Subject: Right hand for cable harness users, 300 a year

We supply components to limb-fitting clinics, which build the forearm socket and shoulder harness themselves. They want a right adult body-powered prosthetic hand. It closes when the wearer pulls a cable and locks its grip automatically. Their clients do farm and workshop jobs, far from a charger.

A 66 N pull should give a 15 N pinch at the fingertips, for at most 35 mm of cable travel. Strong users pull 200 N, and nothing may break. The hand must open to 60 mm. With the cable slack it must keep at least 5 N of a 15 N pinch on anything up to 60 mm, and carry a 10 kg bag from a hanging arm. One finger of the other hand frees the lock, with 20 N at most. Wet, smooth things must not slip out.

The wrist turns all round by hand, resists 1.5 N m, and must not tighten the cable as it turns.

Our socket has a seat 45 mm across and 9 mm deep, with three radial M3 screws 120 degrees apart, 3.5 mm below the rim. A round 5 mm key, 2 mm high, stands on the rim, centred 25.1 mm from the axis and 9 degrees from one screw. Behind the seat the socket is open, 36 mm across. The harness hooks on a 3/16 inch ball.

Please stay under 350 g, 200 mm long and 80 mm wide. It should look like a hand. It will meet rain, sweat and dust, at up to 45 °C.

We aim to pay 600 euros a hand, with no more than 5,000 euros of tooling in total. A small precision workshop will build it. One fitter does the assembly and has no time for filing or matching parts.

Regards,
Purchasing, clinic supplies

## Design

## What the wearer's pull has to do

Three load cases size the hand.

- **Pinch.** 15 N at the index tip, 58 mm from the knuckle pivot, is 0.87 N m on the fingers.
- **Bag.** 10 kg is 98 N. In the shut fingers of a hanging arm it pulls 21.4 mm from the knuckle pivot, which is 2.1 N m trying to open them.
- **Full effort.** 200 N on the cable must pass through every link.

Pull and travel work against each other. A longer cable arm lowers the pull and uses more cable.

## Choosing the layout

| Question | Chosen | Alternative | Why it loses |
|---|---|---|---|
| Fingers | one rigid block of four, thumb opposed | four jointed fingers | three more sets of crank, link and pins, all sharing 66 N |
| Lock | fine ratchet and pawl | friction brake of the same radius | the bag puts 67 N on the rim; at a wet coefficient of 0.1 that needs 670 N of clamping |
| Tooth size | module 0.3 | module 0.5 | one tooth back would cost about 10 N of a 15 N pinch, not 6 N |
| Springiness in the grip | thumb link only | between pawl and fingers | the bag puts about 185 N in the finger link; the 51 N spring would collapse and the fingers open |
| Structure | two steel plates in a thin shell | load-bearing nylon palm | nylon creeps at the pivots under a bag at 45 °C |
| Shells and digits | powder printing | injection moulding | 5,000 euros would have to buy four sculpted moulds |

## One lever drives both digits

The cable turns an arm that is riveted to the ratchet lever. A post joins that lever to a third one outside the frame, so no shaft carries the grip's torque. Two links, 31 and 29.5 mm long, turn the digits against each other. The lever turns 59 degrees, the fingers 50 and the thumb 36.

The rope pulls at 21 to 26 mm, so the stroke is about 24 mm × 1.03 rad = 25 mm. The grip spring adds up to 3 mm.

Wide open is a hard place for the pull. There the pinch acts at 49 mm on the fingers and 40 mm on the thumb. Through ratios of 0.81 and 1.05 that makes 1.23 N m at the lever. The opening spring adds 0.15 N m. At a radius of 23 mm the cable needs 60 N. Over the whole travel I estimate 51 to 64 N, before friction. The guide may make that 67 N, so the cable arm must be 15 % longer: 67 / 1.15 = 58 N, for 28 × 1.15 = 32 mm of travel. Its end would then rub on the lock's shaft as the hand shuts, so that shaft must move aside; the arm's room in the palm, the guide's mouth and the links under 200 N have to be worked out again.

| Axis | Needed | Available |
|---|---|---|
| Lever, wide open | 1.38 N m | 66 N × 23 mm = 1.52 N m, before friction |
| Wrist | 1.5 N m held | 1.89 N m wet and new, 1.56 N m wet after wear; 3.31 N m dry |
| Opening | overcome friction | 0.15 N m open, about 6 N at the cable |

## Keeping the grip when the cable goes slack

The ratchet has a pitch radius of 26.4 mm and teeth 2.05 degrees apart. The bag loads the pawl with 2.1 N m × 0.84 / 26.4 mm = 67 N. The pawl is a short strut, and the flank angle draws its nose in under load.

As the cable slackens, the lever falls back by up to a tooth, about 2 mm between the pads when shut. A rigid grip would lose everything, so a 22 N/mm spring sits in the thumb's link. It acts at 15 mm from the thumb pivot and the pads meet at about 41 mm, which gives 3 N/mm at the pads. A whole tooth costs about 6 N and leaves 9 N. After 2 mm of give, steel shoulders meet and carry a full pull.

With the hand open, the same spring would let the thumb swing back on to the cover. A rivet over the link's rail stops it first.

A rocking tab in the palm frees the lock. It turns a lifter that pushes the pawl's 26 mm tail, and a ball plunger holds either position.

## A wrist that turns without pulling the cable

The rope leaves along the wrist's axis through an acetal bell mouth that turns with the hand. Being round, the mouth accepts the rope from any side, where a pulley would need an axle and one fixed plane. Its 50 mm radius is 33 rope diameters.

The brake is a dry phenolic shoe on the hard-anodised spigot, pressed by two packs of four nested disc springs. Dry, friction is 0.25 on the shoe and 0.1 on the sleeve behind the spigot. In rain the 0.25 may fall to 0.1, and three nested pairs, at 320 N, would then hold only 320 N × 13.9 mm × 0.2 = 0.89 N m. The two packs give 680 N × 13.9 mm × 0.2 = 1.89 N m wet. They are pressed 0.26 mm, so 0.05 mm of wear costs about a sixth of the force and leaves 560 N × 13.9 mm × 0.2 = 1.56 N m. A bare screw would lose all of it. Dry and new, the brake makes 680 N × 13.9 mm × (0.25 + 0.1) = 3.31 N m, so the wet hold and turning by hand both have to be tested.

A carried load passes from a retainer under the spigot through an acetal thrust bush into the ring: 98 N on the 100 mm² where the bush meets the ring is 1 MPa.

## Materials and processes at 300 a year

| Pieces | Material | Process and what it asks |
|---|---|---|
| Palm shell, cover, finger block, thumb | PA12 | powder print; three hollow fingers need powder escape holes |
| Three grip strips | rubber, 1 mm | cut from sheet, bonded in beds |
| Frame plates, arm, link lever, links, cranks, strut, lifter | hard 301 strip, 1.5 and 2 mm | laser, then reamed or broached where they fit; flat shapes, one gentle bend |
| Ratchet lever, pawl | 420 | laser soft, teeth hobbed, hardened, bores and nose ground |
| Wrist ring, spigot, hub, pawl shaft, spring bar, spacer | aluminium 6061 | turned, milled where needed, anodised |
| Retainer | aluminium 5052 | laser |
| Bushes, wrist washer, thrust bush, cable guide | acetal | turned; runs without grease |
| Friction shoe | phenolic laminate | milled hollow, parted off |
| Axles, lever shaft, pawl pin | 303 | turned, milled where needed |
| Link pins, thumb pin, link rivet, drive post, pawl stud, spring cup | phosphor bronze | turned; bronze does not gall in stainless eyes |
| Lock tab | 304 | laser, mill, broach |
| Detent bar, thumb stop, tie rivet, spring post | 304 | turned, milled where needed, riveted |
| Opening spring; grip and pawl springs | 301; 304 | coiled from spring-drawn wire |

Laser-cut and turned parts need no dedicated dies, which serves the tooling limit. Printing also gives nails and knuckle folds at no extra cost.

Bought parts are the screws, inserts, dowels, clips, washers, disc springs, ball plunger, and the 1.5 mm wire rope with its swaged eye and ball. There is no wiring and no hose.

## One fitter, no filing

1. Press four dowels into the spigot and screw on the inner plate with its spring bar.
2. Insert the cable drive and drop the rope's ball through the spigot.
3. Close the frame with the outer plate, which already carries the pawl and detent. Each plate has a round hole for one dowel and a slot for the other, so it goes on whatever their pitch.
4. Add the lever shaft and linkage, then the thumb and fingers on their axles.
5. Slide on the shell, fit the tab, pawl shaft and lifter, then the cover.
6. Fit the wrist ring with its brake, the cable guide and the retainer. Set the side screw.

The ball passes the guide's 6 mm throat, and the clip at the rope's eye faces the frame's open side. A new rope therefore goes in with only the shells and the lock's tab and shaft off.

## Check against the brief

| Target | Verdict |
|---|---|
| 15 N pinch for 66 N | missed by the sum, and to be tested: 64 N at worst before friction; the guide alone may add 4 %, which makes 67 N |
| Travel up to 35 mm | met, 25 mm, or 28 mm with the grip spring; the longer arm's 32 mm has to be measured |
| 200 N pull | to be tested |
| Opening 60 mm | met, about 70 mm |
| 5 N kept, objects to 60 mm | to be tested; about 9 N calculated when shut, half the pinch estimated at worst |
| 10 kg bag | to be tested as a proof load |
| Lock freed with 20 N | to be tested; 11 to 15 N estimated |
| Wet grip | to be tested; rubber on index, middle finger and thumb |
| Wrist all round, 1.5 N m | turning all round met, but the effort by hand is to be tested, 3.31 N m calculated dry; holding not shown: 1.56 N m wet after wear is only 4 % over, on a guessed friction of 0.1 and without creep of the acetal sleeve, so both have to be measured before release |
| Cable unaffected by the wrist | met, the rope leaves on the axis |
| Socket, key and ball | met: 45 × 9 mm step, three M3 3.5 mm below the rim, notch 2.5 mm deep for the 2 mm key, 33 mm retainer in the 36 mm opening, 3/16 inch ball |
| 350 g | to be weighed; the pieces add up to about 305 g |
| 200 × 80 mm | met, about 180 mm with the fingers open, and about 70 mm across the knuckles |
| Looks like a hand | met in form: four fingers, thumb, nails |
| Rain, sweat, dust, 45 °C | missed for dust, with the slot and the knuckle and thumb gaps open; all to be tested; the wrist keeps 0.13 mm of play at 50 °C |
| 600 euros | not costed; printing, strip parts and assembly without matching serve it, but the workshop has to quote first |
| 5,000 euros of tooling | not costed; no moulds or press dies, but the fine hob, the broaches and the riveting jig have to be priced |

The slot and the gaps at the knuckles and thumb are open to dust, and grit in the fine teeth could let a bag drop. They must be sealed. What lips or sleeves can follow 50 degrees of finger and 36 of thumb has to be worked out, and their drag has to be tested, as the cable has no pull to spare.

I accept the first two of these weak spots; the third stays open:

- Objects above about 68 mm keep less grip, because the thumb reaches its stop before its spring has given fully.
- A second pull does not free the lock, so opening a locked grip takes the other hand.
- The linkage has many small turned parts, which is where the price is most at risk. If the quote is over 600 euros, they must be simplified.

The model that follows still has the short cable arm and the open gaps. Both must be put right before the hand is released to the workshop.

design.py (build123d, millimetres) builds the pieces and their assembly, and ends with product, the parts list, where each made piece names the folder of its shop programs. Its other words: bodies: what moves as one, the first standing still; joins: how the copies of a body hold; joints: a tree, each at 0 in the pose drawn; after: joints that move first; holds_by: the pair that keeps a setting, or hand, or load; stops: copies that meet at the end of a range; loops: pins that close a linkage; couples: gears, screws, belts and cables; followers: pushed along until they touch; springs: their two ends; cables: drawn only; order: each copy with the way it comes from, and how far; show: about six seconds of the product at work; stands: false if it is held, hung or bolted down; mounted: what a wall, door or bench holds; slack: loose by nature, but captive; part_of: the larger machine; carries: the load of its use; yearly: how many are made in a year; spec: the ratings, loads, sizes and flows of such a product; tools: tool points with their payload. Part 1 of 3:

FILE: design.py
"""Body-powered prosthetic hand, right, voluntary closing, with an automatic grip lock."""

import functools
import math
from bisect import bisect
from itertools import accumulate

from build123d import *


# ---------------------------------------------------------------- wrist (z from the ring's underside)
RING_Z = 4.4  # above the heads of the underside screws
SOCKET_D, SOCKET_H = 45, 9  # enters the forearm socket
COLLAR_D, RING_H = 48, 19
RING_BORE, LIP_BORE, LIP_H = 39, 31, 3
SOCKET_SCREW_Z, SOCKET_SCREW_ANGLES = 5.5, (25, 145, 265)
SIDE_SCREW_Z, SIDE_SCREW_ANGLE = 14, 34
NOTCH_D, NOTCH_R, NOTCH_H = 5, 25.1, 2.5  # keys the socket's rim
WASHER_D, WASHER_T = 47, 1.7
SLEEVE_D, SLEEVE_L, JOURNAL_D = 41, 10.5, 28
THRUST_D, THRUST_T, THRUST_RECESS_D, THRUST_RECESS = 33, 1, 34, 0.6
SHOE_D, SHOE_T, SHOE_RIM, CUP_L, CUP_T, CUP_POCKET_D = 8, 1.2, 0.6, 1.4, 0.8, 3.2  # SHOE_T and CUP_T lie on the side screw's axis
# The brake: two packs of four nested DIN 2093 A8 in series, each pressed by 0.13 of its 0.2, give 680 N; 0.05 of wear leaves 560 N.
DISC_PACKS, DISC_NEST, DISC_BORE, DISC_T, DISC_CONE = 2, 4, 4.2, 0.4, 0.07  # the cone is 0.2 high when free
WRIST_FIT = 0.25  # pressing the acetal in takes 0.05 of it, the hard anodising 0.04, and warmth to 50 C 0.03
SPIGOT_D, SPIGOT_BORE, SPIGOT_END = JOURNAL_D - WRIST_FIT, 16, -0.5
HEAD_W, HEAD_D, HEAD_FROM, HEAD_TO, HEAD_FLOOR, CHANNEL_W = 23, 43, 20.75, 29.75, -2.5, 20  # its flats and its channel lean with the hand
RELIEF_D, RELIEF_FROM, RELIEF_TO = 23, 9, 15.5  # lightens the spigot
RETAINER_D, RETAINER_T, RETAINER_BORE, RETAINER_SCREW_R = 33, 1.5, 13, 11.3
RETAINER_ANGLES = [pair + side for pair in (-29, 151) for side in (-23, 23)]
# The cable guide is a bell mouth on the wrist's axis: whichever way the rope leans, it bends at a radius of 33 diameters. The ball terminal passes its throat.
THROAT_D, THROAT_Z, FLARE_R, FLARE_ANGLE, BALL_WAY_TO = 6, 17, 50, 19, 13.5
GUIDE_FLANGE_D, GUIDE_FLANGE_T = 17.6, 1.5  # shut in between the spigot and the retainer
CABLE_D, CABLE_BALL_D, CABLE_BALL_Z = 1.5, 4.76, -2  # the 3/16 inch ball terminal that a harness's cable hooks on

# ---------------------------------------------------------------- hand (x to the thumb, y along the pivots, z from the wrist's top)
TILT, HAND_Z = 6, 21  # the knuckle line rises towards the index finger
FINGER_PIVOT, THUMB_PIVOT = Vector(-6.5, 89), Vector(28.8, 84.2)
EAR_R, DIGIT_GAP = 10, 0.4
KNUCKLE_FROM, KNUCKLE_TO, SIDE_GAP = -21, 30.5, 0.3  # the finger block between its ears
EAR_RELIEFS = [Vector(0, 0), Vector(-2.6, -3)], [Vector(-0.5, 2.7), Vector(-2.6, -3), Vector(0, 0)]  # centres of the arcs that clear each ear, from the pivot
SEAM_Y, TONGUE_W, TONGUE_R, FORK_FLOOR, CRANK_GAP = 18, 5.7, 9.4, 79, 1
FORK_BEVEL = [(37.7, FORK_FLOOR), (39, 77)]  # the front edge of the floor under the thumb slopes away
TONGUE_BLEND = (28.6, 94.6), 1.5  # the circle by which the tongue runs up into the thumb's pad
BARREL_FRONT_R, BARREL_BACK_R, FINGER_ANGLE, THUMB_ANGLE = 7, 9, 122, 54
RECESS_D, EAR_WALL = 7.5, 1.7
SLOT_FROM, SLOT_TO, SLOT_FLOOR, SLOT_TOP = -16, -8.4, 17.6, 42.8
SLOT_CHEEK = [(19, 14), (30, 14), (30, 45), (11.5, 45)]  # the wall is thick round the slot
WALL, FLOOR_T = 2, 1.8
BAND_D, BAND_TOP_D, BAND_FROM, BAND_TO = 48.2, 52, -0.2, 3.2  # the conical band at the foot of the palm
COVER_SCREWS, COVER_SEAT, BOSS_D, PLATE_EAR_R = [Vector(-16.3, 14), Vector(18.3, 12.1)], 2.5, 7.5, 3.1  # the screws also pass the outer plate
BOSS_H, ANKLE_CLEARING = 7, (1, 1.5)  # under the seam; the plate's pocket runs out of each boss so far inwards and down
FLOOR_SLOT_W = 27  # for the frame's foot

# The palm's skin: at each height, the corners (x, y) of a polygon that a spline rounds off, from the back of the hand by the little finger's side.
PALM_ROWS = {
    9: [(-26, 0), (-25.5, -7), (-22.5, -14), (-18.5, -19.5), (-13, -23.5), (-6.5, -26), (0.5, -26.5), (8, -25.5), (14, -23), (19, -18.5), (23, -13.5), (26, -7),
        (26.5, 0), (26, 7.5), (24.5, 14), (22, 20), (17, 25.5), (9, 28), (1.5, 28.5), (-6, 28), (-12.5, 25), (-18.5, 20.5), (-22.5, 15), (-25.5, 7.5)],
    20: [(-25, 0), (-24.5, -8.5), (-22, -15.5), (-18.5, -21.5), (-12.5, -25.5), (-6, -27.5), (2, -27.5), (9.5, -26), (15.5, -23), (19.5, -19), (20.5, -13), (24.5, -7.5),
         (26.5, -0.5), (27, 6.5), (26.5, 13.5), (26, 20.5), (23, 28.5), (13.5, 31.5), (4.5, 32.5), (-4, 31.5), (-11, 28.5), (-18, 24.5), (-22, 17), (-25, 8.5)],
    32: [(-24, 0), (-23.5, -9.5), (-21.5, -17.5), (-18, -23.5), (-12, -27.5), (-5, -29), (3, -28.5), (10, -26.5), (16, -23), (16.5, -17.5), (16.5, -12), (20.5, -7),
         (24.5, -1), (27.5, 6), (28.5, 13), (29.5, 20), (30, 29.5), (18, 33), (8, 34.5), (-1, 34.5), (-9, 32.5), (-17, 28.5), (-21.5, 19.5), (-23.5, 9.5)],
    44: [(-23, 0), (-22.5, -10.5), (-21, -19.5), (-17.5, -25), (-11.5, -28.5), (-4, -30), (3, -29), (10.5, -26.5), (14.5, -22.5), (13.5, -16), (13.5, -10), (17.5, -6),
         (23.5, -0.5), (28, 6), (30.5, 13), (33, 19.5), (35, 30), (23, 34), (12, 35.5), (3, 36), (-6.5, 35.5), (-16, 32), (-21, 22.5), (-23, 10.5)],
    56: [(-22, 0), (-21.5, -11.5), (-20.5, -20.5), (-17.5, -26), (-11, -29.5), (-4, -30), (3, -29.5), (9, -26.5), (11, -21), (9.5, -12.5), (9, -4), (13.5, -0.5),
         (21, 2), (28, 7.5), (32.5, 13), (35.5, 19.5), (39, 29.5), (26.5, 34), (15.5, 35), (6.5, 36), (-2.5, 38), (-13.5, 35.5), (-20.5, 26), (-22, 12)],
    68: [(-20.5, 0), (-20.5, -12), (-19.5, -21.5), (-17, -27), (-11, -29.5), (-4, -30), (3, -28.5), (7.5, -24), (6.5, -19.5), (5.5, -9), (5.5, 2), (10, 4.5),
         (19, 5), (28, 8.5), (34, 13.5), (38, 18.5), (41, 29), (29, 33.5), (17, 34), (8, 34.5), (1, 39), (-11, 38.5), (-19.5, 30), (-21, 14)],
    78: [(-19.5, 0), (-19.5, -13), (-19, -22), (-17, -27.5), (-11, -30), (-3.5, -30), (2.5, -27.5), (6, -23), (4, -20), (3.5, -8), (3.5, 6.5), (8.5, 8.5),
         (18, 7), (28, 9.5), (35, 13.5), (40, 18.5), (41, 28.5), (30, 32.5), (18, 32.5), (7, 33), (3, 39), (-9, 39.5), (-19, 33), (-19.5, 15.5)],
    86: [(-18.5, 0), (-18.5, -13), (-18.5, -22), (-17, -27.5), (-11, -30), (-3.5, -29.5), (1.5, -26.5), (4.5, -22.5), (2.5, -20.5), (2.5, -8), (2.5, 10), (7, 12),
         (17, 9.5), (28, 10.5), (35.5, 13), (40.5, 18), (40, 27), (29.5, 31.5), (17.5, 31), (4.5, 30), (5, 38.5), (-7.5, 39), (-18, 35), (-18.5, 16)],
    93: [(-17, 0), (-17, -13), (-17, -21), (-15.5, -25), (-10.5, -28), (-5, -27.5), (-1.5, -24.5), (1, -21.5), (2, -19), (2, -6), (2, 15), (5, 19),
         (16, 18.5), (28, 12), (37, 13), (41, 17.5), (39, 25), (28.5, 28.5), (15.5, 24.5), (2.5, 25.5), (3.5, 37), (-8, 37.5), (-17, 34), (-17, 16)],
    100: [(-15, 0), (-15, -13), (-15, -19), (-13.5, -22), (-10, -22.5), (-6.5, -21.5), (-3.5, -20), (-1, -18.5), (0.5, -16), (0.5, -4), (0, 16), (4, 19.5),
          (16, 19.5), (28, 15), (35, 15.5), (39, 18.5), (36, 23.5), (28.5, 25), (14.5, 24.5), (1.5, 25.5), (0.5, 33.5), (-8, 33.5), (-15, 31.5), (-15, 16)],
}
# Seen along the pivots: from the front of the finger ear over the web to the thumb ear; the flat down the front of the cover.
WEB_LINE = [(-4.8, 97), (-1.2, 93.5), (2.2, 89.9), (5.8, 87.9), (10, 87.6), (16, 88.8)]
COVER_FRONT = [(24.2, 8), (25.9, 18), (28.6, 30), (31.5, 42), (34.7, 56), (37.3, 70), (39, 84)]
FACET_ANGLE, FACET_LINE = 240, [(31.5, 62), (31.3, 72), (31, 82), (30, 89), (28.4, 93), (25.4, 99)]  # radius, z of the narrow facet up the back of the little finger's ear
PALM_EDGE = [(-21.3, 86.9), (-11, 87.3), (-2, 88.5), (8, 89.8), (18, 90.6), (30.8, 90.7)]  # y, z under the fingers
ROOF = [(50, 75.5), (33, 75.5), (21, 85.3), (16, 85.7), (11, 85.7), (8, 85.3), (-13.7, 85.3), (-13.7, 79), (-30, 79)]  # of the room inside
PAWL_BOSS_D, PAWL_BOSS_TO = 6, 31.5
COVER_LIPS = [[(-20, 24), (-18.3, 24), (-18.3, 46), (-20, 46)], [(26.9, 28), (25.1, 28), (28.6, 44), (30.4, 44)]]

# Digits: rows of (pad x, pad z, back x, back z, width) from the root to the tip.
LITTLE_Y, RING_Y, MIDDLE_Y, INDEX_Y, THUMB_Y = -22.3, -6.5, 11, 29, 21
LITTLE = [(-2.3, 92.8, -11.8, 86.8, 11.5), (-7, 100.3, -17, 94.6, 11.5), (-11.2, 106, -21.7, 102.5, 11.5), (-11.8, 107.3, -22.8, 106, 11.5),
          (-11.6, 108.8, -22.2, 109.5, 11), (-10.6, 114, -20.8, 114.5, 11), (-10.3, 121.5, -20, 122, 10.5), (-10.2, 123, -20.2, 124.5, 10.5),
          (-9.5, 124.3, -19.2, 127, 10.5), (-6.8, 130, -16.2, 132.7, 10), (-5.3, 135, -14, 137.2, 9.5), (-5.5, 139, -12.2, 140.3, 7.5),
          (-7, 141, -10.5, 141.5, 4), (-8.2, 141.6, -9.4, 141.7, 1.5)]
RING = [(-1.5, 93.3, -14, 85.5, 15), (-8.8, 106, -21.8, 98, 15.5), (-15.4, 117, -28.3, 111, 15), (-16.1, 118.5, -30, 118, 14.5),
        (-15.5, 120, -27.5, 125.7, 14.5), (-11, 127, -22.5, 133, 14), (-8.3, 134.5, -18.3, 140.5, 13.5), (-7.8, 136, -15, 144.5, 13),
        (-6.3, 136, -8.5, 145.8, 13), (0, 136.7, -1, 146.5, 13), (5, 138.2, 4.5, 147, 12.5), (8.3, 140.3, 8, 147, 10.5),
        (9.6, 142.5, 9.5, 146.2, 7), (10, 143.8, 10, 145.2, 3), (10.1, 144.3, 10.1, 144.7, 1)]
MIDDLE = [(-1.5, 93.3, -14, 85.5, 15.5), (-10.5, 108, -23.5, 99.5, 16), (-18.6, 121, -31.8, 114.5, 15.5), (-19.3, 122.4, -34, 123, 15.5),
          (-18.4, 123.6, -29.8, 131, 15), (-11.5, 130.5, -22.3, 138.3, 14.5), (-7, 137.7, -16.5, 144.5, 14), (-6, 139.2, -10.5, 148.5, 14),
          (-4.5, 139.3, -4.5, 149.2, 13.5), (4, 138.8, 4, 148.2, 13.5), (9, 139.2, 9, 147.6, 13), (11.7, 140.4, 11.7, 147, 12),
          (13.2, 142, 13.3, 146.3, 10), (13.8, 143.6, 13.9, 145.4, 7)]
INDEX = [(-2.2, 92.9, -14, 85.5, 15.5), (-10, 107, -22.7, 99.3, 16), (-15.9, 118.8, -29.3, 112.5, 15.5), (-16.6, 120.2, -31.3, 121, 15.5),
         (-15.7, 121.4, -27, 129, 15), (-9.7, 127.7, -20, 136, 14.5), (-4.8, 134.8, -14.3, 141.8, 14), (-4, 136, -9.5, 146, 14),
         (-2.5, 136.4, -4.3, 147.2, 13.5), (6.5, 138.2, 5, 148.3, 13.5), (10.5, 139.6, 9.6, 148.7, 13), (12.6, 141.4, 12.3, 148.5, 12),
         (13.5, 143.6, 13.5, 148, 10), (13.9, 145.6, 14, 147.3, 7)]
THUMB = [(22.4, 89.2, 36.2, 80, 16), (30.4, 97.8, 43.4, 89.3, 16.5), (36.5, 104.7, 49.2, 98.2, 16.5), (37.6, 106.4, 50.9, 101.4, 16.5),
         (38.3, 108.1, 52, 104.6, 16), (38.4, 109.8, 52.3, 108, 16), (38.3, 114, 52.2, 114, 16), (39, 119, 51.8, 119, 15.5), (40.5, 124, 51.7, 124, 15),
         (43, 128.5, 50.8, 128.7, 14), (45.8, 130.6, 49.5, 131.1, 11), (47.3, 131.3, 48.5, 131.5, 5)]
# The three long fingers are hollow; the powder leaves by holes (x, z, direction) under the strips and into the axle's bore
FINGER_WALL, ESCAPE_D, FINGER_ROOT = 2.4, 4, (-4, 97.5, -16.7, 89.5)
RING_ROOM, RING_ESCAPES = [(*FINGER_ROOT, 15), *RING[1:6]], [(-8, 91.5, FINGER_ANGLE)]
MIDDLE_ROOM, MIDDLE_ESCAPES = [(*FINGER_ROOT, 15.5), *MIDDLE[1:10]], [(-8.4, 103.5, 212), (0.5, 140, 87)]
INDEX_ROOM, INDEX_ESCAPES = [(-13.2, 113.3, -26.2, 106.4, 16), *INDEX[2:10]], [(-15.4, 116, 209), (2.5, 138.2, 100)]
ROOM_LINK = Vector(-13.5, 95.8)  # joins the ring finger's room to the middle finger's, so that air can blow through it
THUMB_CREASES, CREASE_R = [(36.4, 106.8, 50.9, 101.6), (37.1, 108.4, 51.9, 104.8), (37.2, 110, 52.2, 108)], 15
THUMB_NAIL = [(48.5, 118.5, 51.5, 118.5, 8), (47, 119.7, 52.3, 119.7, 10.5), (46.5, 124, 52.4, 124, 11.5), (46.5, 128.5, 52.2, 129, 10.5),
              (48, 131.3, 51, 131.7, 7), (49.2, 132, 50.2, 132.1, 2.5)]
NAIL_FOLD, FOLD_R = [(51.2, 6.2, 118), (50.4, 6, 121.5), (49.7, 6.2, 126.5), (49.4, 5.5, 129.8), (49, 3.8, 132.4)], 0.8  # x, half width and z of the furrows beside the thumb's nail
# Finger nails: (y, root x, root z, tip x, tip z, width) along their crowns.
NAILS = [(LITTLE_Y, -16.3, 133, -12, 141.6, 7), (RING_Y, 0.5, 146.9, 9.8, 147.7, 9), (MIDDLE_Y, 3.5, 148.6, 13.8, 147.2, 9.5), (INDEX_Y, 4.2, 148.6, 14.3, 149.1, 9.5)]
# The knuckle web: rows of (height up the fingers, pad, groove between the pads, back, valley between the backs).
KNUCKLE_WEB = [(-1, 6.8, 6.8, 8.8, 8.8), (3.5, 7, 6.9, 8.9, 8.7), (6, 7, 3, 8.9, 8), (9, 6.6, 0.5, 8.5, 6.5), (14, 5.4, -0.5, 7.4, 4.5), (19, 4, -1, 6, 2.5)]
# Grip strips: the y of its middle, its width, and the corners (x, z, radius) of the bed that each is bonded on.
# The thumb's is wide enough to meet both the others at once
STRIP_T, BED_T, BED_RIM, BED_CLEAR, SCOOP_R = 1, 2, 0.4, 2.9, 7  # the nylon beside a strip stands no higher than BED_RIM; the finger strips end in a hollow curve
MIDDLE_STRIP = 13, 7.5, [(-6.7, 99.8), (-21.2, 123.1, 3), (-12.4, 131.7, 12), (-7.1, 140.6, 3), (12.8, 139.3, 5), (13.2, 145)]
INDEX_STRIP = 28.3, 7.5, [(-10.4, 106.9), (-17.9, 120.5, 3), (-10.3, 128.4, 12), (-4.6, 136.9, 3), (12.9, 140.2, 5.5), (13.2, 147)]
THUMB_STRIP = 20.7, 12, [(47.3, 130), (42.8, 124.6, 10), (40.4, 116, 20), (40.4, 108, 3), (32.4, 98.4)]

# ---------------------------------------------------------------- mechanism
# The cable turns the cable arm, the ratchet lever and the link lever as one, so the pawl holds the fingers, and what hangs in them, through solid metal.
# Only the thumb is sprung: its link gives by two to three teeth, so the pinch stays when the ratchet falls back on its pawl.
PLATE_T, LEVER_T, LINK_T, PAWL_T, PLAY = 1.5, 2, 1.5, 2.5, 0.1
FRAME_Y = 16.5  # the inner faces of the two frame plates lie this far each side of the wrist
FOOT_SCREW_X, FOOT_DOWEL_X, FOOT_Z, FOOT_R = 3.2, 8.5, 5, 4  # in the spigot's head: the dowels take the wrist's moment
FOOT_SEAT_D, FOOT_SLOT_L, FOOT_SLOT_FIT = 2.98, 3.4, 0.03  # the ISO 2338 m6 dowels are pressed into the spigot; each plate has a hole for one and a slot for the other
LEVER_PIVOT, PAWL_PIVOT, TAB_PIVOT, SPRING_BAR = Vector(-10, 54), Vector(21, 45), Vector(14, 28), Vector(-10.5, 73.5)
OUTER_Y, LEVER_Y = FRAME_Y + PLATE_T, 20.7  # inner face of the link lever, the lifter and the thumb crank
THUMB_LINK_Y = LEVER_Y - PLAY - LINK_T
WASHER_M3_D, WASHER_M4_D, WASHER_M4_BORE, SCREW_WASHER_T = 9, 9, 4.3, 0.8
FINGER_LINK_Y = LEVER_Y + LEVER_T + SCREW_WASHER_T + PLAY  # a washer keeps it clear of the grip spring
FINGER_CRANK_Y = FINGER_LINK_Y + LINK_T + PLAY
ARM_Y, RATCHET_Y, PAWL_Y = 10.2, 14.2, FRAME_Y - PLAY - PAWL_T
GRIP_OPEN, GRIP_SHUT, GRIP_END, LOCK_OFF = -30, 28.9, 39, 28  # degrees of the link lever: open, as the pads meet, and past a full pull on the empty hand; and of the tab
FINGER_PIN_R, FINGER_PIN_ANGLE, FINGER_LINK_L, FINGER_CRANK_R = 18.5, -39, 31, 23
THUMB_PIN_R, THUMB_PIN_ANGLE, THUMB_LINK_L, THUMB_CRANK_R = 12, 58, 29.5, 16
FINGER_TANG, THUMB_TANG, TANG_R, HUB_R, DOWEL_D, DOWEL_L = 19, 18, 4, 5.5, 4, 12
ELBOW_R, ELBOW_ANGLE, ELBOW_D, CROOK_R, CROOK_ANGLE, CROOK_D = 12, -66, 10, 9.2, -36, 6.8  # the finger crank bends under the palm's edge
LINK_WAIST, WAIST_R, WAIST_AT = 3.6, 20, Vector(19, 1)  # the finger link's waist stands aside for the end of the thumb's pin
# The cable arm's lug is bent towards the wrist's axis, so that the rope pulls square to its pin. LUG_INNER and CABLE_X lie along the bend, the others across it.
LUG_WAY, LUG_ANGLE, LUG_R, LUG_K, LUG_FROM, LUG_INNER, CABLE_X, LUG_L, TIE_FROM = -70, 12, 8, 0.5, 9, 14.5, 20.8, 5, 2.5
ARM_THROAT_R, LUG_HEEL_R, ARM_BACK_R, LEVER_CROTCH_R = 5.5, 4, 30, 8
SPACER_D, POST_R, POST_ANGLE, LEVER_HUB_R, SMALL_EYE_R = 6.5, 12, 75, 6, 3.2
MODULE, TEETH, PRESSURE_ANGLE, NOSE_TOOTH, NOSE_DEPTH, NOSE_GAP = 0.3, 176, 25, -15, 0.5, 0.03  # the load draws the nose in by 6 degrees
RATCHET_WINDOW = [(9, -34), (14, -19), (21, -18), (21, -8), (14, -1), (9, 4)]  # radius and angle of its corners' centres
PAWL_HUB_R, PAWL_PIN_R, PAWL_PIN_ANGLE, PAWL_EYE_R, PAWL_ELBOW = 4.3, 8, -86.5, 3, (Vector(17.6, 24), 2.8)
AXLE_D, SLIDE_FIT, PRESS_FIT, EDGE, LEAD_IN = 6, 0.05, 0.05, 0.3, 0.5
RUN_FIT = 0.13  # in a plastic bush, whose bore closes by 0.05 as it is pressed in
BUSH_D, FINGER_BUSH_L, THUMB_BUSH_L, AXLE_WAY_D = 7.5, 8, 6, 6.6
FINGER_BUSH_YS = (DIGIT_GAP - FRAME_Y, KNUCKLE_TO - FINGER_BUSH_L)  # each lies between a shoulder and a plate or an ear
FINGER_AXLE_FROM, FINGER_AXLE_TO, THUMB_AXLE_FROM, THUMB_AXLE_TO = -24.8, 34.8, 14, 28.2  # the pivot screws seat on these ends
AXLE_END_D, AXLE_KEY_D, AXLE_FLATS = 5.6, 7, 6
SHAFT_D, SHAFT_SEAT_D, SHAFT_BODY_D, SHAFT_END_D = 8, 6, 5, 4
HUB_D, MANDREL_D, HUB_FLANGE_D, FLANGE_T, BUSH_WALL = 8, 7.5, 10, 1, 1
PAWL_D, PAWL_END_D, PAWL_SHAFT_FROM, STUD_D, STUD_HEAD_D = 5, 3, -19, 5, 7.5
PIN_D, PIN_HEAD_D, PIN_HEAD_T, PIN_END, RIVET_D, EYE_R = 3, 5.5, 0.6, 1, 4, 3.7
PIN_GRIP, RIVET_GRIP = LINK_T + LEVER_T + 3 * PLAY, LINK_T + 2 * PLAY
SINK = 0.5  # depth of the countersink that a rivet is spread into
CLIP_T, CLIP_GROOVE_W, CLIPS = 0.6, 0.65, {PIN_D: (2.3, 6), RIVET_D: (3.2, 7)}  # DIN 6799: groove and outside diameter for each pin
DRIVE_D, DRIVE_SEAT_D, DRIVE_SHOULDER_D, DRIVE_SHOULDER_T, DRIVE_EYE_R = 5, 6, 8, 2, 5
# The grip spring: 22 N/mm; 7 N in the thumb's link at rest and 51 N after its GIVE, which is 19 N at the pads. From there on the strut's shoulders bear on the link.
GRIP_SPRING_D, GRIP_WIRE, GRIP_COILS, GRIP_SPRING_FREE, GRIP_SPRING_L, GIVE = 6.2, 1.2, 6.5, 14.3, 14, 2
STRUT_W, STRUT_SEAT, STRUT_BACK, STRUT_CORNER_R, RAIL_W = 8.6, 6, 3.3, 2.5, 1.7  # the strut slides in the link's window; its seat and its back are measured from its pin
SPRING_TONGUE_W, SPRING_TONGUE_TIP, SPRING_TONGUE_L = 3.3, 2.7, 11
# With the hand open, the grip spring would let the thumb swing back on to the cover's edge; a stop over the link's rail takes it first
THUMB_STOP_D, THUMB_STOP_LEAD, THUMB_STOP_EYE_R = 5.5, 1, 4.2  # it stands so far short of the thumb's pin, where the strut backs the rail
# The opening spring: 2.7 N mm a degree; 0.15 N m when open, where it is wound up by SPRING_SET, and 0.34 N m at the cable's end.
SPRING_R, SPRING_WIRE, SPRING_COILS, SPRING_SET, SPRING_YS, LEG_END = 5.5, 1.6, 11, 55, (-11.4, 8.2), 3
SPRING_BAR_D, SPRING_GROOVE_D, POST_GROOVE_D, GROOVE_W = 6, 4.8, 2.8, 2
PAWL_SPRING_D, PAWL_WIRE, PAWL_COILS, PAWL_SPRING_FREE, PAWL_SPRING_Y, HOOK_GROOVE_D, HOOK_GROOVE_W = 3.2, 0.3, 14, 10, 12.1, 2.2, 1.5
DETENT_BAR_D, DETENT_FLATS, DETENT_ANGLE, DETENT_SEAT_D, DETENT_TO = 10, 6, 215, 5, 26
CAM_R, CAM_NOSE_R, LIFTER_HUB_R, HORN_L, HORN_R = 7, 0.8, 4.2, 10.5, 1.5
PLUNGER_D, PLUNGER_L, COLLAR_OF_PLUNGER, BALL_D, BALL_OUT, BALL_STROKE = 6, 7, (6.5, 1), 5, 1, 1.6  # a smooth plunger with a collar, as GN 614
TAB_Y, TAB_T, TAB_EDGE_R, TAB_SQUARE, TAB_HUB_R = -15.2, 6, 1.5, 3.6, 4
# The tab's humps and finger hollow: circles (x, z, radius), negative where hollow.
TAB_WAVE = [(18.3, 23.6, 2.9), (25.1, 29.4, -6), (18.6, 35.7, 2.9), (12.5, 31.5, 10.2), (12, 39.4, 2.4), (9.3, 34, -3.5)]
# The frame plates: the radii of the hollows in their edges, and the centres of their windows' round corners.
INNER_BACK_R, OUTER_BACK_R, NECK_R, ANKLE_R, SADDLE_R, INNER_THROAT, BRIDGE = 120, 60, 20, 4, 3, ((6.7, 80), -10), ((2.6, 84.5), -4)
PLATE_POCKETS = [(-FRAME_Y - PLATE_T, 241, 290), (FRAME_Y, 241, 308)]  # in the finger block: y, and the angles between which each plate's neck swings
KNUCKLE_R, BAR_EYE_R, WINDOW_R, STOP_SPAN = 5, 3.8, 1.5, (10.5, 24.5)  # the last: radii between which a window's edge stops the drive post
INNER_WINDOWS = [[(-6.5, 13), (5, 13), (-1.5, 48), (-7.5, 46)], [(-9, 62), (-3.5, 58), (-5.5, 68.5), (-8.5, 67.5)]]
OUTER_WINDOWS = [[(-3, 9.5), (6.5, 9.5), (8.5, 13.3), (-0.5, 13.3)], [(-2, 60.5), (22, 57), (24.5, 68), (21, 73.5), (-1.5, 75), (-7.5, 66)]]
POST_WINDOW = [(-4, 45.5), (-10, 44), (-9.5, 30), (-9.5, 19), (-7.5, 16), (-3, 26.5), (6.5, 32), (11.5, 36), (14.5, 36.5)]
TAP_DRILL, CLEARANCE = {3: 2.5, 4: 3.3}, {3: 3.2, 4: 4.3}
SCREW_L, LONG_SCREW_L, FOOT_DOWEL_L, SCREW_HEAD_T, INSERT_D, INSERT_L = 6, 8, 8, 2.4, 4, 4
SCREW_TIP, DRILL_POINT = 0.38, math.tan(math.radians(31))  # a tip's radius for a thread of 1 mm; a drill's cone for a radius of 1 mm
THREAD_L, BAR_THREAD, AXLE_THREAD, UNDER_THREAD, AXLE_DRILL = 6, 5.5, 7.5, 1.5, 27
TERMINAL_L, TERMINAL_BORE, BARREL_D, BARREL_FROM = 13, 3.1, 3.2, 5


# ---------------------------------------------------------------- geometry
def polar(r, angle):
    return Vector(r * math.cos(math.radians(angle)), r * math.sin(math.radians(angle)))


def bearing(v):
    return math.degrees(math.atan2(v.Y, v.X))


def reach(pivot, r, pin, length, side):
    """The end of a crank of radius r that a link of that length joins to the pin."""
    way = pin - pivot
    return pivot + polar(r, bearing(way) + side * math.degrees(math.acos((r * r + way.length**2 - length**2) / (2 * r * way.length))))


def linkage(grip):
    """The four link pins when the lever has turned so far: finger side and thumb side, each at the lever and at the crank."""
    finger, thumb = LEVER_PIVOT + polar(FINGER_PIN_R, FINGER_PIN_ANGLE - grip), LEVER_PIVOT + polar(THUMB_PIN_R, THUMB_PIN_ANGLE - grip)
    return finger, reach(FINGER_PIVOT, FINGER_CRANK_R, finger, FINGER_LINK_L, 1), thumb, reach(THUMB_PIVOT, THUMB_CRANK_R, thumb, THUMB_LINK_L, 1)


DRIVE_POST, FINGER_PIN, THUMB_RIVET, THUMB_PIN = linkage(0)
THUMB_LINK_ANGLE, THUMB_LINK_MID = bearing(THUMB_PIN - THUMB_RIVET), THUMB_LINK_Y + LINK_T / 2
GRIP_SPRING_FROM, GRIP_SPRING_TO = (THUMB_PIN - polar(STRUT_SEAT + run, THUMB_LINK_ANGLE) for run in (GRIP_SPRING_L, 0))
OPEN_RIVET, OPEN_PIN = linkage(GRIP_OPEN)[2:]
THUMB_STOP = OPEN_PIN + Vector(-THUMB_STOP_LEAD, (STRUT_W + SIDE_GAP + THUMB_STOP_D) / 2 + RAIL_W + PLAY).rotate(Axis.Z, bearing(OPEN_PIN - OPEN_RIVET))
ARM_TURN, LUG_AXIS = LUG_WAY + 90, Vector(0, -LUG_FROM, LEVER_T + LUG_R)
LUG_ALLOWANCE, ARM_TIE = math.radians(LUG_ANGLE) * (LUG_R + LUG_K * LEVER_T), Vector(CABLE_X + SMALL_EYE_R - EYE_R, -TIE_FROM)
TIE, SPRING_POST = LEVER_PIVOT + ARM_TIE.rotate(Axis.Z, ARM_TURN), LEVER_PIVOT + polar(POST_R, POST_ANGLE)
LUG = Pos(LUG_AXIS) * Rot(-LUG_ANGLE, 0, 0) * Pos(0, 0, -LUG_AXIS.Z)  # the lug's own plane, from the end of the bend
SECTOR_R, TOOTH_PITCH = MODULE * TEETH / 2, 360 / TEETH
TIP_R, ROOT_R, NOSE_ANGLE = SECTOR_R + MODULE, SECTOR_R - 1.25 * MODULE, NOSE_TOOTH * TOOTH_PITCH
VEE_R = SECTOR_R - math.pi * MODULE / 4 / math.tan(math.radians(PRESSURE_ANGLE))  # where the two flanks of a gap would meet
PAWL_PIN, PLUNGER_Y, LOCK_CREST = TAB_PIVOT + polar(PAWL_PIN_R, PAWL_PIN_ANGLE), LEVER_Y + LEVER_T / 2, LOCK_OFF / 2
BALL_R = CAM_R * math.cos(math.radians(LOCK_CREST)) + math.sqrt((CAM_NOSE_R + BALL_D / 2) ** 2 - (CAM_R * math.sin(math.radians(LOCK_CREST))) ** 2)
PLUNGER_R = BALL_R - BALL_D / 2 + BALL_OUT
DETENT_BAR = TAB_PIVOT + polar(PLUNGER_R + COLLAR_OF_PLUNGER[1] + DETENT_FLATS / 2, DETENT_ANGLE)
HORNS = [(reach(TAB_PIVOT, HORN_L, DETENT_BAR, DETENT_BAR_D / 2 + HORN_R, side) - TAB_PIVOT).rotate(Axis.Z, turn) for side, turn in ((1, 0), (-1, -LOCK_OFF))]
HOOK_WAY = (PAWL_PIN - DETENT_BAR).normalized()
PAWL_SPRING_FROM, PAWL_SPRING_TO = DETENT_BAR - HOOK_WAY * (HOOK_GROOVE_D + PAWL_WIRE) / 2, PAWL_PIN + HOOK_WAY * (HOOK_GROOVE_D + PAWL_WIRE) / 2
PAWL_SPRING_L = (PAWL_SPRING_TO - PAWL_SPRING_FROM).length
FORK_TO = SEAM_Y + TONGUE_W + 2 * SIDE_GAP
SCREW_SEATS = [(FINGER_PIVOT, FINGER_AXLE_FROM, -1), (THUMB_PIVOT, THUMB_AXLE_FROM, -1), (FINGER_PIVOT, FINGER_AXLE_TO, 1), (THUMB_PIVOT, THUMB_AXLE_TO, 1)]
UP = (Align.CENTER, Align.CENTER, Align.MIN)
LEAN = Pos(0, 0, HAND_Z) * Rot(TILT, 0, 0)  # the hand's frame on the wrist
LEVEL = Plane.XY.rotated((-TILT, 0, 0))  # square to the wrist's axis, in the hand's frame


def feet(side, x=FOOT_SCREW_X):
    """The two screws, or the two dowels, that hold a frame plate to the spigot."""
    z = FOOT_Z / math.cos(math.radians(TILT)) - side * FRAME_Y * math.tan(math.radians(TILT))
    return [Vector(-x, z), Vector(x, z)]


def side_view(y):
    """The sketch plane at y: x across, z up, its normal towards the little finger."""
    return Plane.XZ.offset(-y)


def axis_at(point, y, way=1, turn=0):
    """A plane at y whose normal runs along the pivots; its x axis is turned as the side view shows it."""
    along = polar(1, turn)
    return Plane((point.X, y, point.Y), x_dir=(along.X, 0, along.Y), z_dir=(0, way, 0))


def radial(angle, r, z):
    """A plane on the wrist whose normal points outwards."""
    return Plane(polar(r, angle) + Vector(0, 0, z), x_dir=(0, 0, 1), z_dir=polar(1, angle))


def belt(*circles):
    """The face inside a belt laid anticlockwise round circles (centre, radius); it passes those of negative radius on the other side."""
    runs = []
    for (a, ra), (b, rb) in zip(circles, circles[1:] + circles[:1]):
        a, b = Vector(a), Vector(b)
        out = polar(1, bearing(b - a) - math.degrees(math.acos((ra - rb) / (b - a).length)))
        runs.append((a + out * ra, b + out * rb))
    edges = []
    for (p, q), (r, _) in zip(runs, runs[1:] + runs[:1]):
        edges.append(Edge.make_line(p, q))
        if (r - q).length > 1e-6:
            edges.append(Edge.make_tangent_arc(q, (q - p).normalized(), r))
    return Face(Wire(edges))


def hollow(a, b, r, spare=0.4):
    """The circle that hollows a belt between two of its circles; the larger its radius, the shallower."""
    (p, ra), (q, rb) = a, b
    return reach(Vector(p), ra + r + spare, Vector(q), rb + r + spare, -1), -r


def slab(face, y0, y1):
    """A side-view outline drawn out from y0 to y1."""
    return Solid.extrude(side_view(y0) * face.faces()[0], (0, y1 - y0, 0))


def rod(point, d, y0, y1):
    return Solid.make_cylinder(d / 2, abs(y1 - y0), axis_at(point, min(y0, y1)))


def tapped(plane, d, thread, drilled=None):
    """A blind tapped hole below the plane: the thread, the drilled hole under it, and the drill's point."""
    core, drilled = TAP_DRILL[d] / 2, drilled or thread + UNDER_THREAD
    corners = [(0, 0), (d / 2, 0), (d / 2, -thread), (core, -thread), (core, -drilled), (0, -drilled - core * DRILL_POINT)]
    return plane * Solid.revolve(Face(Wire.make_polygon([(r, 0, z) for r, z in corners])), 360, Axis.Z)


def turned(steps, bore=0, edge=EDGE):
    """The half section of a turned piece: steps of (diameter, from, to) along z, the two ends chamfered."""
    corners = [p for d, z0, z1 in steps for p in ((d / 2, z0), (d / 2, z1))]
    (r0, z0), (r1, z1) = corners[0], corners[-1]
    corners = [(bore / 2, z0), (r0 - edge, z0), (r0, z0 + edge), *corners[1:-1], (r1, z1 - edge), (r1 - edge, z1), (bore / 2, z1)]
    return Face(Wire.make_polygon([(r, 0, z) for r, z in corners]))


# ---------------------------------------------------------------- sculpted bodies
def faired(keys, rows, count, passes):
    """Rows at even steps of their keys, with the corners between them eased."""
    out = []
    for i in range(count):
        key = keys[0] + (keys[-1] - keys[0]) * i / (count - 1)
        k = min(bisect(keys, key), len(keys) - 1)
        t = (key - keys[k - 1]) / (keys[k] - keys[k - 1])
        out.append([a + (b - a) * t for a, b in zip(rows[k - 1], rows[k])])
    for _ in range(passes):
        out = [out[0], *([(a + 2 * b + c) / 4 for a, b, c in zip(*three)] for three in zip(out, out[1:], out[2:])), out[-1]]
    return out


def rounded(corners):
    """The closed spline that rounds off a polygon, in two halves."""
    n = len(corners)
    points = [(corners[i - 1] + p * 4 + corners[(i + 1) % n]) / 6 for i, p in enumerate(corners)]
    ways = [(corners[(i + 1) % n] - corners[i - 1]) / 2 for i in range(n)]
    return Wire([Edge.make_spline([points[i % n] for i in range(a, b + 1)], [ways[a] / pace, ways[b % n] / pace],
                                  parameters=[i * pace for i in range(b - a + 1)], scale=False) for pace, a, b in ((1, 0, n // 2), (2, n // 2, n))])


def digit(rows, y, full=0.5, pad=0.5, step=1.8):
    """A finger, thumb or nail lofted through its rows; full is 0.42 for an oval section and 0.5 for a fuller one, pad the same for the gripping side."""
    run = [0, *accumulate((math.dist(a[:2], b[:2]) + math.dist(a[2:4], b[2:4]) + abs(a[4] - b[4]) / 2) / 2 for a, b in zip(rows, rows[1:]))]
    grow, sections = 12 / (23 + full), []
    for pad_x, pad_z, back_x, back_z, width in faired(run, rows, max(round(run[-1] / step), 12), 1):
        middle, u, v = Vector((pad_x + back_x) / 2, y, (pad_z + back_z) / 2), Vector(back_x - pad_x, 0, back_z - pad_z) * grow, Vector(0, width * grow, 0)
        corners = ((-full, 1), (full, 1), (1, full), (1, -full), (full, -1), (-full, -1), (-1, -pad), (-1, pad))
        sections.append(rounded([middle + u * a + v * b for a, b in corners[1:] + corners[:1]]))
    return Solid.make_loft(sections)


def nail(y, x0, z0, x1, z1, width):
    root, way = Vector(x0, z0), Vector(x1 - x0, z1 - z0)
    down, rows = polar(1, bearing(way) - 90), []
    for along, drop, depth, wide in ((0, 0.9, 1.2, 0.4), (0.12, 0.15, 3, 0.85), (0.5, 0, 3.4, 1), (0.85, 0.25, 2.6, 0.9), (0.96, 0.6, 1.6, 0.6), (1, 1, 0.6, 0.2)):
        crown = root + way * along + down * drop
        under = crown + down * depth
        rows.append((under.X, under.Y, crown.X, crown.Y, width * wide))
    return digit(rows, y)


def finger_room(rows, escapes, y):
    inner = []
    for *ends, width in rows:
        pad, back = Vector(ends[:2]), Vector(ends[2:])
        inward = (back - pad).normalized()
        pad, back = pad + inward * (FINGER_WALL + STRIP_T), back - inward * FINGER_WALL
        inner.append((pad.X, pad.Y, back.X, back.Y, width - 2 * FINGER_WALL))
    ways = [Plane((x, y, z), z_dir=(polar(1, angle).X, 0, polar(1, angle).Y)).offset(-1) for x, z, angle in escapes]
    return [digit(inner, y), *(Solid.make_cylinder(ESCAPE_D / 2, 6, plane) for plane in ways)]


def knuckle_web():
    """Joins the four fingers at their roots, with a rounded groove between each two."""
    up, out = polar(1, FINGER_ANGLE), polar(1, FINGER_ANGLE - 90)
    fingers, sections = ((LITTLE_Y, 6), (RING_Y, 7.5), (MIDDLE_Y, 7.7), (INDEX_Y, 7.7)), []

    def scallops(crest, groove, slim):
        corners = []
        for k, (y, half) in enumerate(fingers):
            top = crest - slim * (k == 0)
            flank = min(top, crest - (crest - groove) * 0.75)
            corners += [(flank, y - half), (top, y - half / 2), (top, y + half / 2), (flank, y + half)]
            if k < 3:
                corners.append((groove, (y + half + fingers[k + 1][0] - fingers[k + 1][1]) / 2))
        return corners[2:-2]

    for height, pad, groove, back, valley in faired([row[0] for row in KNUCKLE_WEB], KNUCKLE_WEB, 15, 1):
        slim = min(max(height, 0) / 8, 1)
        front, rear = scallops(pad, groove, 1.5 * slim), [(-t, y) for t, y in scallops(back, valley, 3.5 * slim)]
        corners = [(front[0][0] - 1, LITTLE_Y - 2), *front, (front[-1][0] - 0.5, INDEX_Y + 5), (rear[-1][0] + 1, INDEX_Y + 5), *rear[::-1], (rear[0][0] + 1.5, LITTLE_Y - 2)]
        places = [(FINGER_PIVOT + up * height + out * t, y) for t, y in corners]
        sections.append(rounded([Vector(p.X, y, p.Y) for p, y in places]))
    return Solid.make_loft(sections)


def palm_loft(wall=0.0, top=100):
    """The palm's skin, or with a wall the room inside it. The rows lean from the wrist's plane into the hand's."""
    r = (BAND_TOP_D + 0.2) / 2 * 6 / (4 + 2 * math.cos(math.radians(15)))
    rows = {BAND_TO: [tuple(polar(r, 180 + 15 * i) + Vector(0, BAND_TO * math.sin(math.radians(TILT))))[:2] for i in range(24)], **PALM_ROWS}
    sections = []
    for z, *row in faired(list(rows), [[z, *(v for corner in corners for v in corner)] for z, corners in rows.items()], 33, 3):
        if z <= top + 1e-6:
            plane, corners = Plane.XY.rotated((-TILT * max(0, 1 - (z - BAND_TO) / 40), 0, 0)), [Vector(x, y) for x, y in zip(row[::2], row[1::2])]
            inward = [polar(wall, bearing((p - corners[i - 1]).normalized() + (corners[(i + 1) % 24] - p).normalized()) + 90) for i, p in enumerate(corners)]
            sections.append(rounded([plane.from_local_coords(p + way) + Vector(0, 0, z) for p, way in zip(corners, inward)]))
    return Solid.make_loft(sections)


def strip_outline(bed, thickness):
    """The side view of a layer on a strip's bed."""
    points = [Vector(p[:2]) for p in bed]
    ways = [bearing(b - a) for a, b in zip(points, points[1:])]
    turns = [0, *((b - a + 180) % 360 - 180 for a, b in zip(ways, ways[1:])), 0]
    outer = [p + polar(thickness / math.cos(math.radians(turn / 2)), way + turn / 2 - 90) for p, way, turn in zip(points, ways[:1] + ways, turns)]
    with BuildSketch() as layer:
        with BuildLine():
            FilletPolyline(*points, radius=[p[2] for p in bed[1:-1]])
            FilletPolyline(*outer, radius=[p[2] + thickness * math.copysign(1, turn) for p, turn in zip(bed[1:-1], turns[1:])])
            Line(points[0], outer[0])
            Line(points[-1], outer[-1])
        make_face()
    return layer.sketch.face()


def strip_land(y, width, bed):
    """The flat land that bears a strip to its edges."""
    return slab(strip_outline(bed, -BED_T), y - width / 2, y + width / 2)


def strip_bed(y, width, bed, beyond=0):
    """The pocket for a strip, and all that would stand above its rim, beside it and so far beyond its first end."""
    first, second = (Vector(p[:2]) for p in bed[:2])
    longer = [tuple(first + (first - second).normalized() * beyond)[:2], *bed[1:]]
    above = strip_outline(longer, BED_CLEAR) - strip_outline(longer, BED_RIM)
    return [slab(strip_outline(bed, STRIP_T), y - width / 2 - PLAY, y + width / 2 + PLAY), slab(above, y - width / 2 - BED_CLEAR, y + width / 2 + BED_CLEAR)]


# ---------------------------------------------------------------- printed pieces
def cover_flat(wall=0.0):
    """All that lies in front of the flat down the cover, or of the wall behind it."""
    line = [(x - wall, z) for x, z in COVER_FRONT]
    with BuildSketch() as front:
        with BuildLine():
            Spline(*line)
            Polyline(line[-1], (line[-1][0], 90), (50, 90), (50, line[0][1]), line[0])
        make_face()
    return slab(front.sketch, SEAM_Y - 0.5, 50)

@functools.cache
def palm_body():
    """Both shells as one, before the seam parts them."""
    with BuildSketch() as side:
        with BuildLine():
            back, top = FINGER_PIVOT + polar(EAR_R, 165), FINGER_PIVOT + polar(EAR_R, 103)
            rise, front = THUMB_PIVOT + polar(EAR_R - 0.9, 116), THUMB_PIVOT + polar(EAR_R, 5)
            Polyline(front, front + polar(30, -85), (50, -10), (-40, -10), back + polar(40, 255), back)
            RadiusArc(back, top, EAR_R)
            Spline(top, *WEB_LINE, rise, tangents=(polar(1, -8), polar(1, 26)))
            RadiusArc(rise, front, EAR_R)
        make_face()
    with BuildSketch() as knuckle_pocket:
        with BuildLine():
            front_r, back_angle = BARREL_FRONT_R + DIGIT_GAP, FINGER_ANGLE + 30
            heel, toe = FINGER_PIVOT + polar(BARREL_BACK_R + 0.6, back_angle + 90), FINGER_PIVOT + polar(front_r, 0)
            Polyline(toe, toe + Vector(0, 20), (-40, toe.Y + 20), heel + polar(30, back_angle), heel, (toe.X, heel.Y), toe)
        make_face()
    with BuildSketch(Plane.YZ.offset(FINGER_PIVOT.X)) as palm_edge:
        with BuildLine():
            Spline(*PALM_EDGE)
            Polyline(PALM_EDGE[-1], (PALM_EDGE[-1][0], 110), (PALM_EDGE[0][0], 110), PALM_EDGE[0])
        make_face()
    with BuildPart() as room:
        add(palm_loft(WALL, 88))
        add(cover_flat(FLOOR_T), mode=Mode.SUBTRACT)
        add(slab(Face(Wire.make_polygon([(-30, -10), (50, -10), *ROOF])), -50, 50), mode=Mode.INTERSECT)
        with Locations(LEVEL.offset(BAND_FROM + FLOOR_T)):
            Cone(BAND_TOP_D / 2 - WALL - 1.2, BAND_TOP_D / 2 - WALL - 0.2, 2.5, align=UP)
        for pivot, y0, y1 in ((FINGER_PIVOT, KNUCKLE_FROM - SIDE_GAP, KNUCKLE_TO + SIDE_GAP), (THUMB_PIVOT, FRAME_Y - SIDE_GAP, FORK_TO)):
            add([rod(pivot, 13, -45, y0), rod(pivot, 13, y1, 45)], mode=Mode.SUBTRACT)
        add(slab(Face(Wire.make_polygon(SLOT_CHEEK)), SLOT_FROM - WALL, SLOT_TO + WALL), mode=Mode.SUBTRACT)
        add(rod(TAB_PIVOT, BOSS_D, -45, SLOT_FROM), mode=Mode.SUBTRACT)
        for screw in COVER_SCREWS:
            add(slab(belt((screw, BOSS_D / 2), (screw + Vector(math.copysign(10, screw.X), 0), BOSS_D / 2)), SEAM_Y - BOSS_H, 45), mode=Mode.SUBTRACT)
    with BuildPart() as palm:
        add(palm_loft())
        add(slab(side.sketch, -50, 50), mode=Mode.INTERSECT)
        with Locations(LEVEL.offset(BAND_FROM)):
            Cone(BAND_D / 2, BAND_TOP_D / 2, BAND_TO - BAND_FROM + 0.1, align=UP)
        add(room.part, mode=Mode.SUBTRACT)
        add(slab(knuckle_pocket.sketch, KNUCKLE_FROM - SIDE_GAP, KNUCKLE_TO + SIDE_GAP), mode=Mode.SUBTRACT)
        extrude(palm_edge.sketch, amount=14, dir=(1, 0, 0), mode=Mode.SUBTRACT)
        # The floor is slotted for the frame's foot.
        half = FLOOR_SLOT_W / 2
        add(slab(Face(Wire.make_polygon([(-half, -5), (half, -5), (half, 6), (-half, 6)])), -OUTER_Y - SIDE_GAP, OUTER_Y + SIDE_GAP), mode=Mode.SUBTRACT)
        for pivot, y, way in SCREW_SEATS:
            add([rod(pivot, RECESS_D, y, y + 12 * way), rod(pivot, AXLE_END_D + 2 * PLAY, y, y - 3 * way),
                 rod(pivot, (AXLE_D if way > 0 else AXLE_KEY_D) + SIDE_GAP, y - EAR_WALL * way, y - 6 * way)], mode=Mode.SUBTRACT)
    return palm.part


def lip(corners, grow=0.0):
    face = Face(Wire.make_polygon(corners))
    return Face(face.outer_wire().offset_2d(grow, Kind.INTERSECTION)) if grow else face


def make_palm_shell():
    with BuildSketch(Plane.XZ.rotated((0, 0, FACET_ANGLE))) as facet:
        with BuildLine():
            Spline(*FACET_LINE)
            Polyline(FACET_LINE[-1], (40, FACET_LINE[-1][1]), (40, FACET_LINE[0][1]), FACET_LINE[0])
        make_face()
    with BuildPart() as shell:
        add(palm_body())
        split(bisect_by=side_view(SEAM_Y), keep=Keep.TOP)
        extrude(facet.sketch, amount=15, both=True, mode=Mode.SUBTRACT)
        add(slab(Face(Wire.make_polygon([(9, SLOT_FLOOR), (35, SLOT_FLOOR), (35, SLOT_TOP), (9, SLOT_TOP)])), SLOT_FROM, SLOT_TO), mode=Mode.SUBTRACT)
        # The outer plate lies in the thumb ear and on the bosses of the cover screws, and the pawl shaft's end turns in the slot's cheek
        add(slab(Face(outer_outline().outer_wire().offset_2d(SIDE_GAP)), FRAME_Y, SEAM_Y + 1), mode=Mode.SUBTRACT)
        for screw in COVER_SCREWS:
            clearing = screw - Vector(math.copysign(ANKLE_CLEARING[0], screw.X), ANKLE_CLEARING[1])
            add([rod(clearing, BOSS_D, FRAME_Y, SEAM_Y + 1), rod(screw, INSERT_D, SEAM_Y - BOSS_H - 1, SEAM_Y)], mode=Mode.SUBTRACT)
        add(rod(TAB_PIVOT, PAWL_D + 2 * SIDE_GAP, SLOT_TO - 1, SEAM_Y), mode=Mode.SUBTRACT)
        add(rod(TAB_PIVOT, PAWL_BOSS_D, SLOT_FROM - 1, TAB_Y - SIDE_GAP))
        add(rod(TAB_PIVOT, PAWL_END_D + SIDE_GAP, PAWL_SHAFT_FROM - 0.5, TAB_Y), mode=Mode.SUBTRACT)
        add([slab(lip(corners, 0.2), SEAM_Y - 1.8, SEAM_Y + 1) for corners in COVER_LIPS], mode=Mode.SUBTRACT)
    return shell.part


def make_palm_cover():
    with BuildSketch() as fork:
        add(belt((THUMB_PIVOT, EAR_R + PLAY), (THUMB_PIVOT + polar(15, 100), 11)))
        with Locations((THUMB_PIVOT.X, FORK_FLOOR)):
            Rectangle(2 * (HUB_R + CRANK_GAP), 2 * (FORK_FLOOR - ROOF[0][1] + CRANK_GAP))  # for the thumb crank when the hand is shut
        Polygon((THUMB_PIVOT.X, FORK_FLOOR), *FORK_BEVEL, (50, FORK_FLOOR), (50, 100), (THUMB_PIVOT.X, 100), align=None)
    with BuildPart() as cover:
        add(palm_body())
        split(bisect_by=side_view(SEAM_Y), keep=Keep.BOTTOM)
        add(cover_flat(), mode=Mode.SUBTRACT)
        add(slab(fork.sketch, 0, FORK_TO), mode=Mode.SUBTRACT)
        add([slab(lip(corners), SEAM_Y - 1.5, SEAM_Y + 1.5) for corners in COVER_LIPS])
        add(rod(TAB_PIVOT, PAWL_BOSS_D, LEVER_Y + LEVER_T + DIGIT_GAP, PAWL_BOSS_TO))  # keeps the pawl shaft in
        for screw in COVER_SCREWS:
            add([rod(screw, CLEARANCE[3], 0, 45), rod(screw, 5.9, SEAM_Y + COVER_SEAT, 45)], mode=Mode.SUBTRACT)
    return cover.part


def tang_slot(pivot, pin, tang, y):
    """Takes a crank: it is pushed in along its tang."""
    with BuildSketch() as slot:
        for end, r in ((pivot + tang, TANG_R), (pivot - tang, HUB_R), (pin, HUB_R)):
            add(belt((pivot, HUB_R + SIDE_GAP), (end, r + SIDE_GAP)))
    return slab(slot.sketch, y - PLAY, y + LEVER_T + PLAY)


def make_finger_block():
    up = polar(1, FINGER_ANGLE)
    with BuildSketch() as barrel:
        with BuildLine():
            chin, front = (FINGER_PIVOT + polar(BARREL_FRONT_R, angle) for angle in (-60, FINGER_ANGLE - 90))
            back, heel = (FINGER_PIVOT + polar(BARREL_BACK_R, angle) for angle in (FINGER_ANGLE + 90, 250))
            RadiusArc(chin, front, -BARREL_FRONT_R)
            Polyline(front, front + up * 3 + polar(0.5, FINGER_ANGLE + 90), back + up * 3 + polar(0.9, FINGER_ANGLE - 90), back)
            RadiusArc(back, heel, -BARREL_BACK_R)
            Line(heel, chin)
        make_face()
    with BuildPart() as block:
        fingers = [digit(LITTLE, LITTLE_Y, 0.45, 0.45, step=0.9), digit(RING, RING_Y), digit(MIDDLE, MIDDLE_Y, pad=0.65), digit(INDEX, INDEX_Y, pad=0.65)]
        add([*fingers, *(nail(*row) for row in NAILS), slab(barrel.sketch, KNUCKLE_FROM - 1, KNUCKLE_TO + 1), knuckle_web()])
        near, far = (belt(*((FINGER_PIVOT + shift, EAR_R + DIGIT_GAP) for shift in shifts)) for shifts in EAR_RELIEFS)
        add([slab(near, -45, KNUCKLE_FROM), slab(far, KNUCKLE_TO, 45)], mode=Mode.SUBTRACT)
        for strip in (MIDDLE_STRIP, INDEX_STRIP):
            add(strip_land(*strip))
            add(strip_bed(*strip), mode=Mode.SUBTRACT)
        for room in ((RING_ROOM, RING_ESCAPES, RING_Y), (MIDDLE_ROOM, MIDDLE_ESCAPES, MIDDLE_Y), (INDEX_ROOM, INDEX_ESCAPES, INDEX_Y)):
            add(finger_room(*room), mode=Mode.SUBTRACT)
        add(rod(ROOM_LINK, ESCAPE_D, RING_Y, MIDDLE_Y), mode=Mode.SUBTRACT)
        # Pockets for the heads of the frame plates and for the crank
        for y, *angles in PLATE_POCKETS:
            pocket = belt((FINGER_PIVOT, KNUCKLE_R + DIGIT_GAP), *((FINGER_PIVOT + polar(14, angle), KNUCKLE_R) for angle in angles))
            add(slab(pocket, y - DIGIT_GAP, y + PLATE_T + DIGIT_GAP), mode=Mode.SUBTRACT)
        add(tang_slot(FINGER_PIVOT, FINGER_PIVOT + polar(ELBOW_R, ELBOW_ANGLE), up * FINGER_TANG, FINGER_CRANK_Y), mode=Mode.SUBTRACT)
        add([rod(FINGER_PIVOT, BUSH_D, -45, FINGER_BUSH_YS[0] + FINGER_BUSH_L), rod(FINGER_PIVOT, BUSH_D, FINGER_BUSH_YS[1], 45)], mode=Mode.SUBTRACT)
        add([rod(FINGER_PIVOT, AXLE_WAY_D, -45, 45), rod(FINGER_PIVOT + up * FINGER_TANG, DOWEL_D, INDEX_Y - DOWEL_L / 2, 45)], mode=Mode.SUBTRACT)
    return block.part


def crease(row, depth=0.15, r=3):
    """A shallow fold in the skin across the back of the thumb's knuckle."""
    pad, back = Vector(row[:2]), Vector(row[2:4])
    out = (back - pad).normalized()
    centre, along = back + out * (r - depth - CREASE_R), out.rotate(Axis.Z, 90)
    return Solid.make_torus(CREASE_R, r, Plane((centre.X, THUMB_Y, centre.Y), x_dir=(-out.X, 0, -out.Y), z_dir=(along.X, 0, along.Y)))


def nail_fold(side):
    path = Edge.make_spline([Vector(x, THUMB_Y + side * half, z) for x, half, z in NAIL_FOLD])
    return Solid.sweep(Face(Wire.make_circle(FOLD_R, Plane(path @ 0, z_dir=path % 0))), path)


def make_thumb():
    tang = polar(THUMB_TANG, THUMB_ANGLE)
    relief = belt((THUMB_PIVOT, EAR_R + DIGIT_GAP), (THUMB_PIVOT + polar(20, 215), EAR_R), (THUMB_PIVOT + polar(20, -58), EAR_R + DIGIT_GAP))
    with BuildPart() as thumb:
        add(digit(THUMB, THUMB_Y, 0.46, 0.9, step=1))
        add([nail_fold(side) for side in (-1, 1)], mode=Mode.SUBTRACT)
        add(digit(THUMB_NAIL, THUMB_Y))
        add(slab(belt((THUMB_PIVOT, TONGUE_R), TONGUE_BLEND), SEAM_Y, FORK_TO))
        add([slab(relief, 0, SEAM_Y + SIDE_GAP), slab(relief, FORK_TO - SIDE_GAP, 45)], mode=Mode.SUBTRACT)
        add([crease(row) for row in THUMB_CREASES], mode=Mode.SUBTRACT)
        add(strip_land(*THUMB_STRIP))
        add(strip_bed(*THUMB_STRIP, BED_CLEAR), mode=Mode.SUBTRACT)
        add(tang_slot(THUMB_PIVOT, THUMB_PIN, tang, LEVER_Y), mode=Mode.SUBTRACT)
        add(rod(THUMB_PIN, STRUT_W + 2 * (RAIL_W + GIVE + SIDE_GAP), 0, LEVER_Y), mode=Mode.SUBTRACT)  # room for the link's end
        add([rod(THUMB_PIVOT, BUSH_D, 0, 45), rod(THUMB_PIVOT + tang, DOWEL_D, THUMB_Y - DOWEL_L / 2, 45)], mode=Mode.SUBTRACT)
    return thumb.part


def scoop(width):
    """The centre of the hollow curve at a strip's end, in the flat."""
    return Vector(-math.sqrt(SCOOP_R**2 - (width / 2 - PLAY) ** 2), width / 2)


def make_strip(y, width, bed, scooped=True):
    first, second = (Vector(p[:2]) for p in bed[:2])
    with BuildPart() as strip:
        extrude(strip_outline(bed, STRIP_T), amount=width, dir=(0, 0, 1))
        if scooped:
            with Locations(Plane(first, x_dir=second - first, z_dir=polar(1, bearing(second - first) - 90)) * Pos(scoop(width))):
                Cylinder(SCOOP_R, 4 * STRIP_T, mode=Mode.SUBTRACT)
    return strip.part
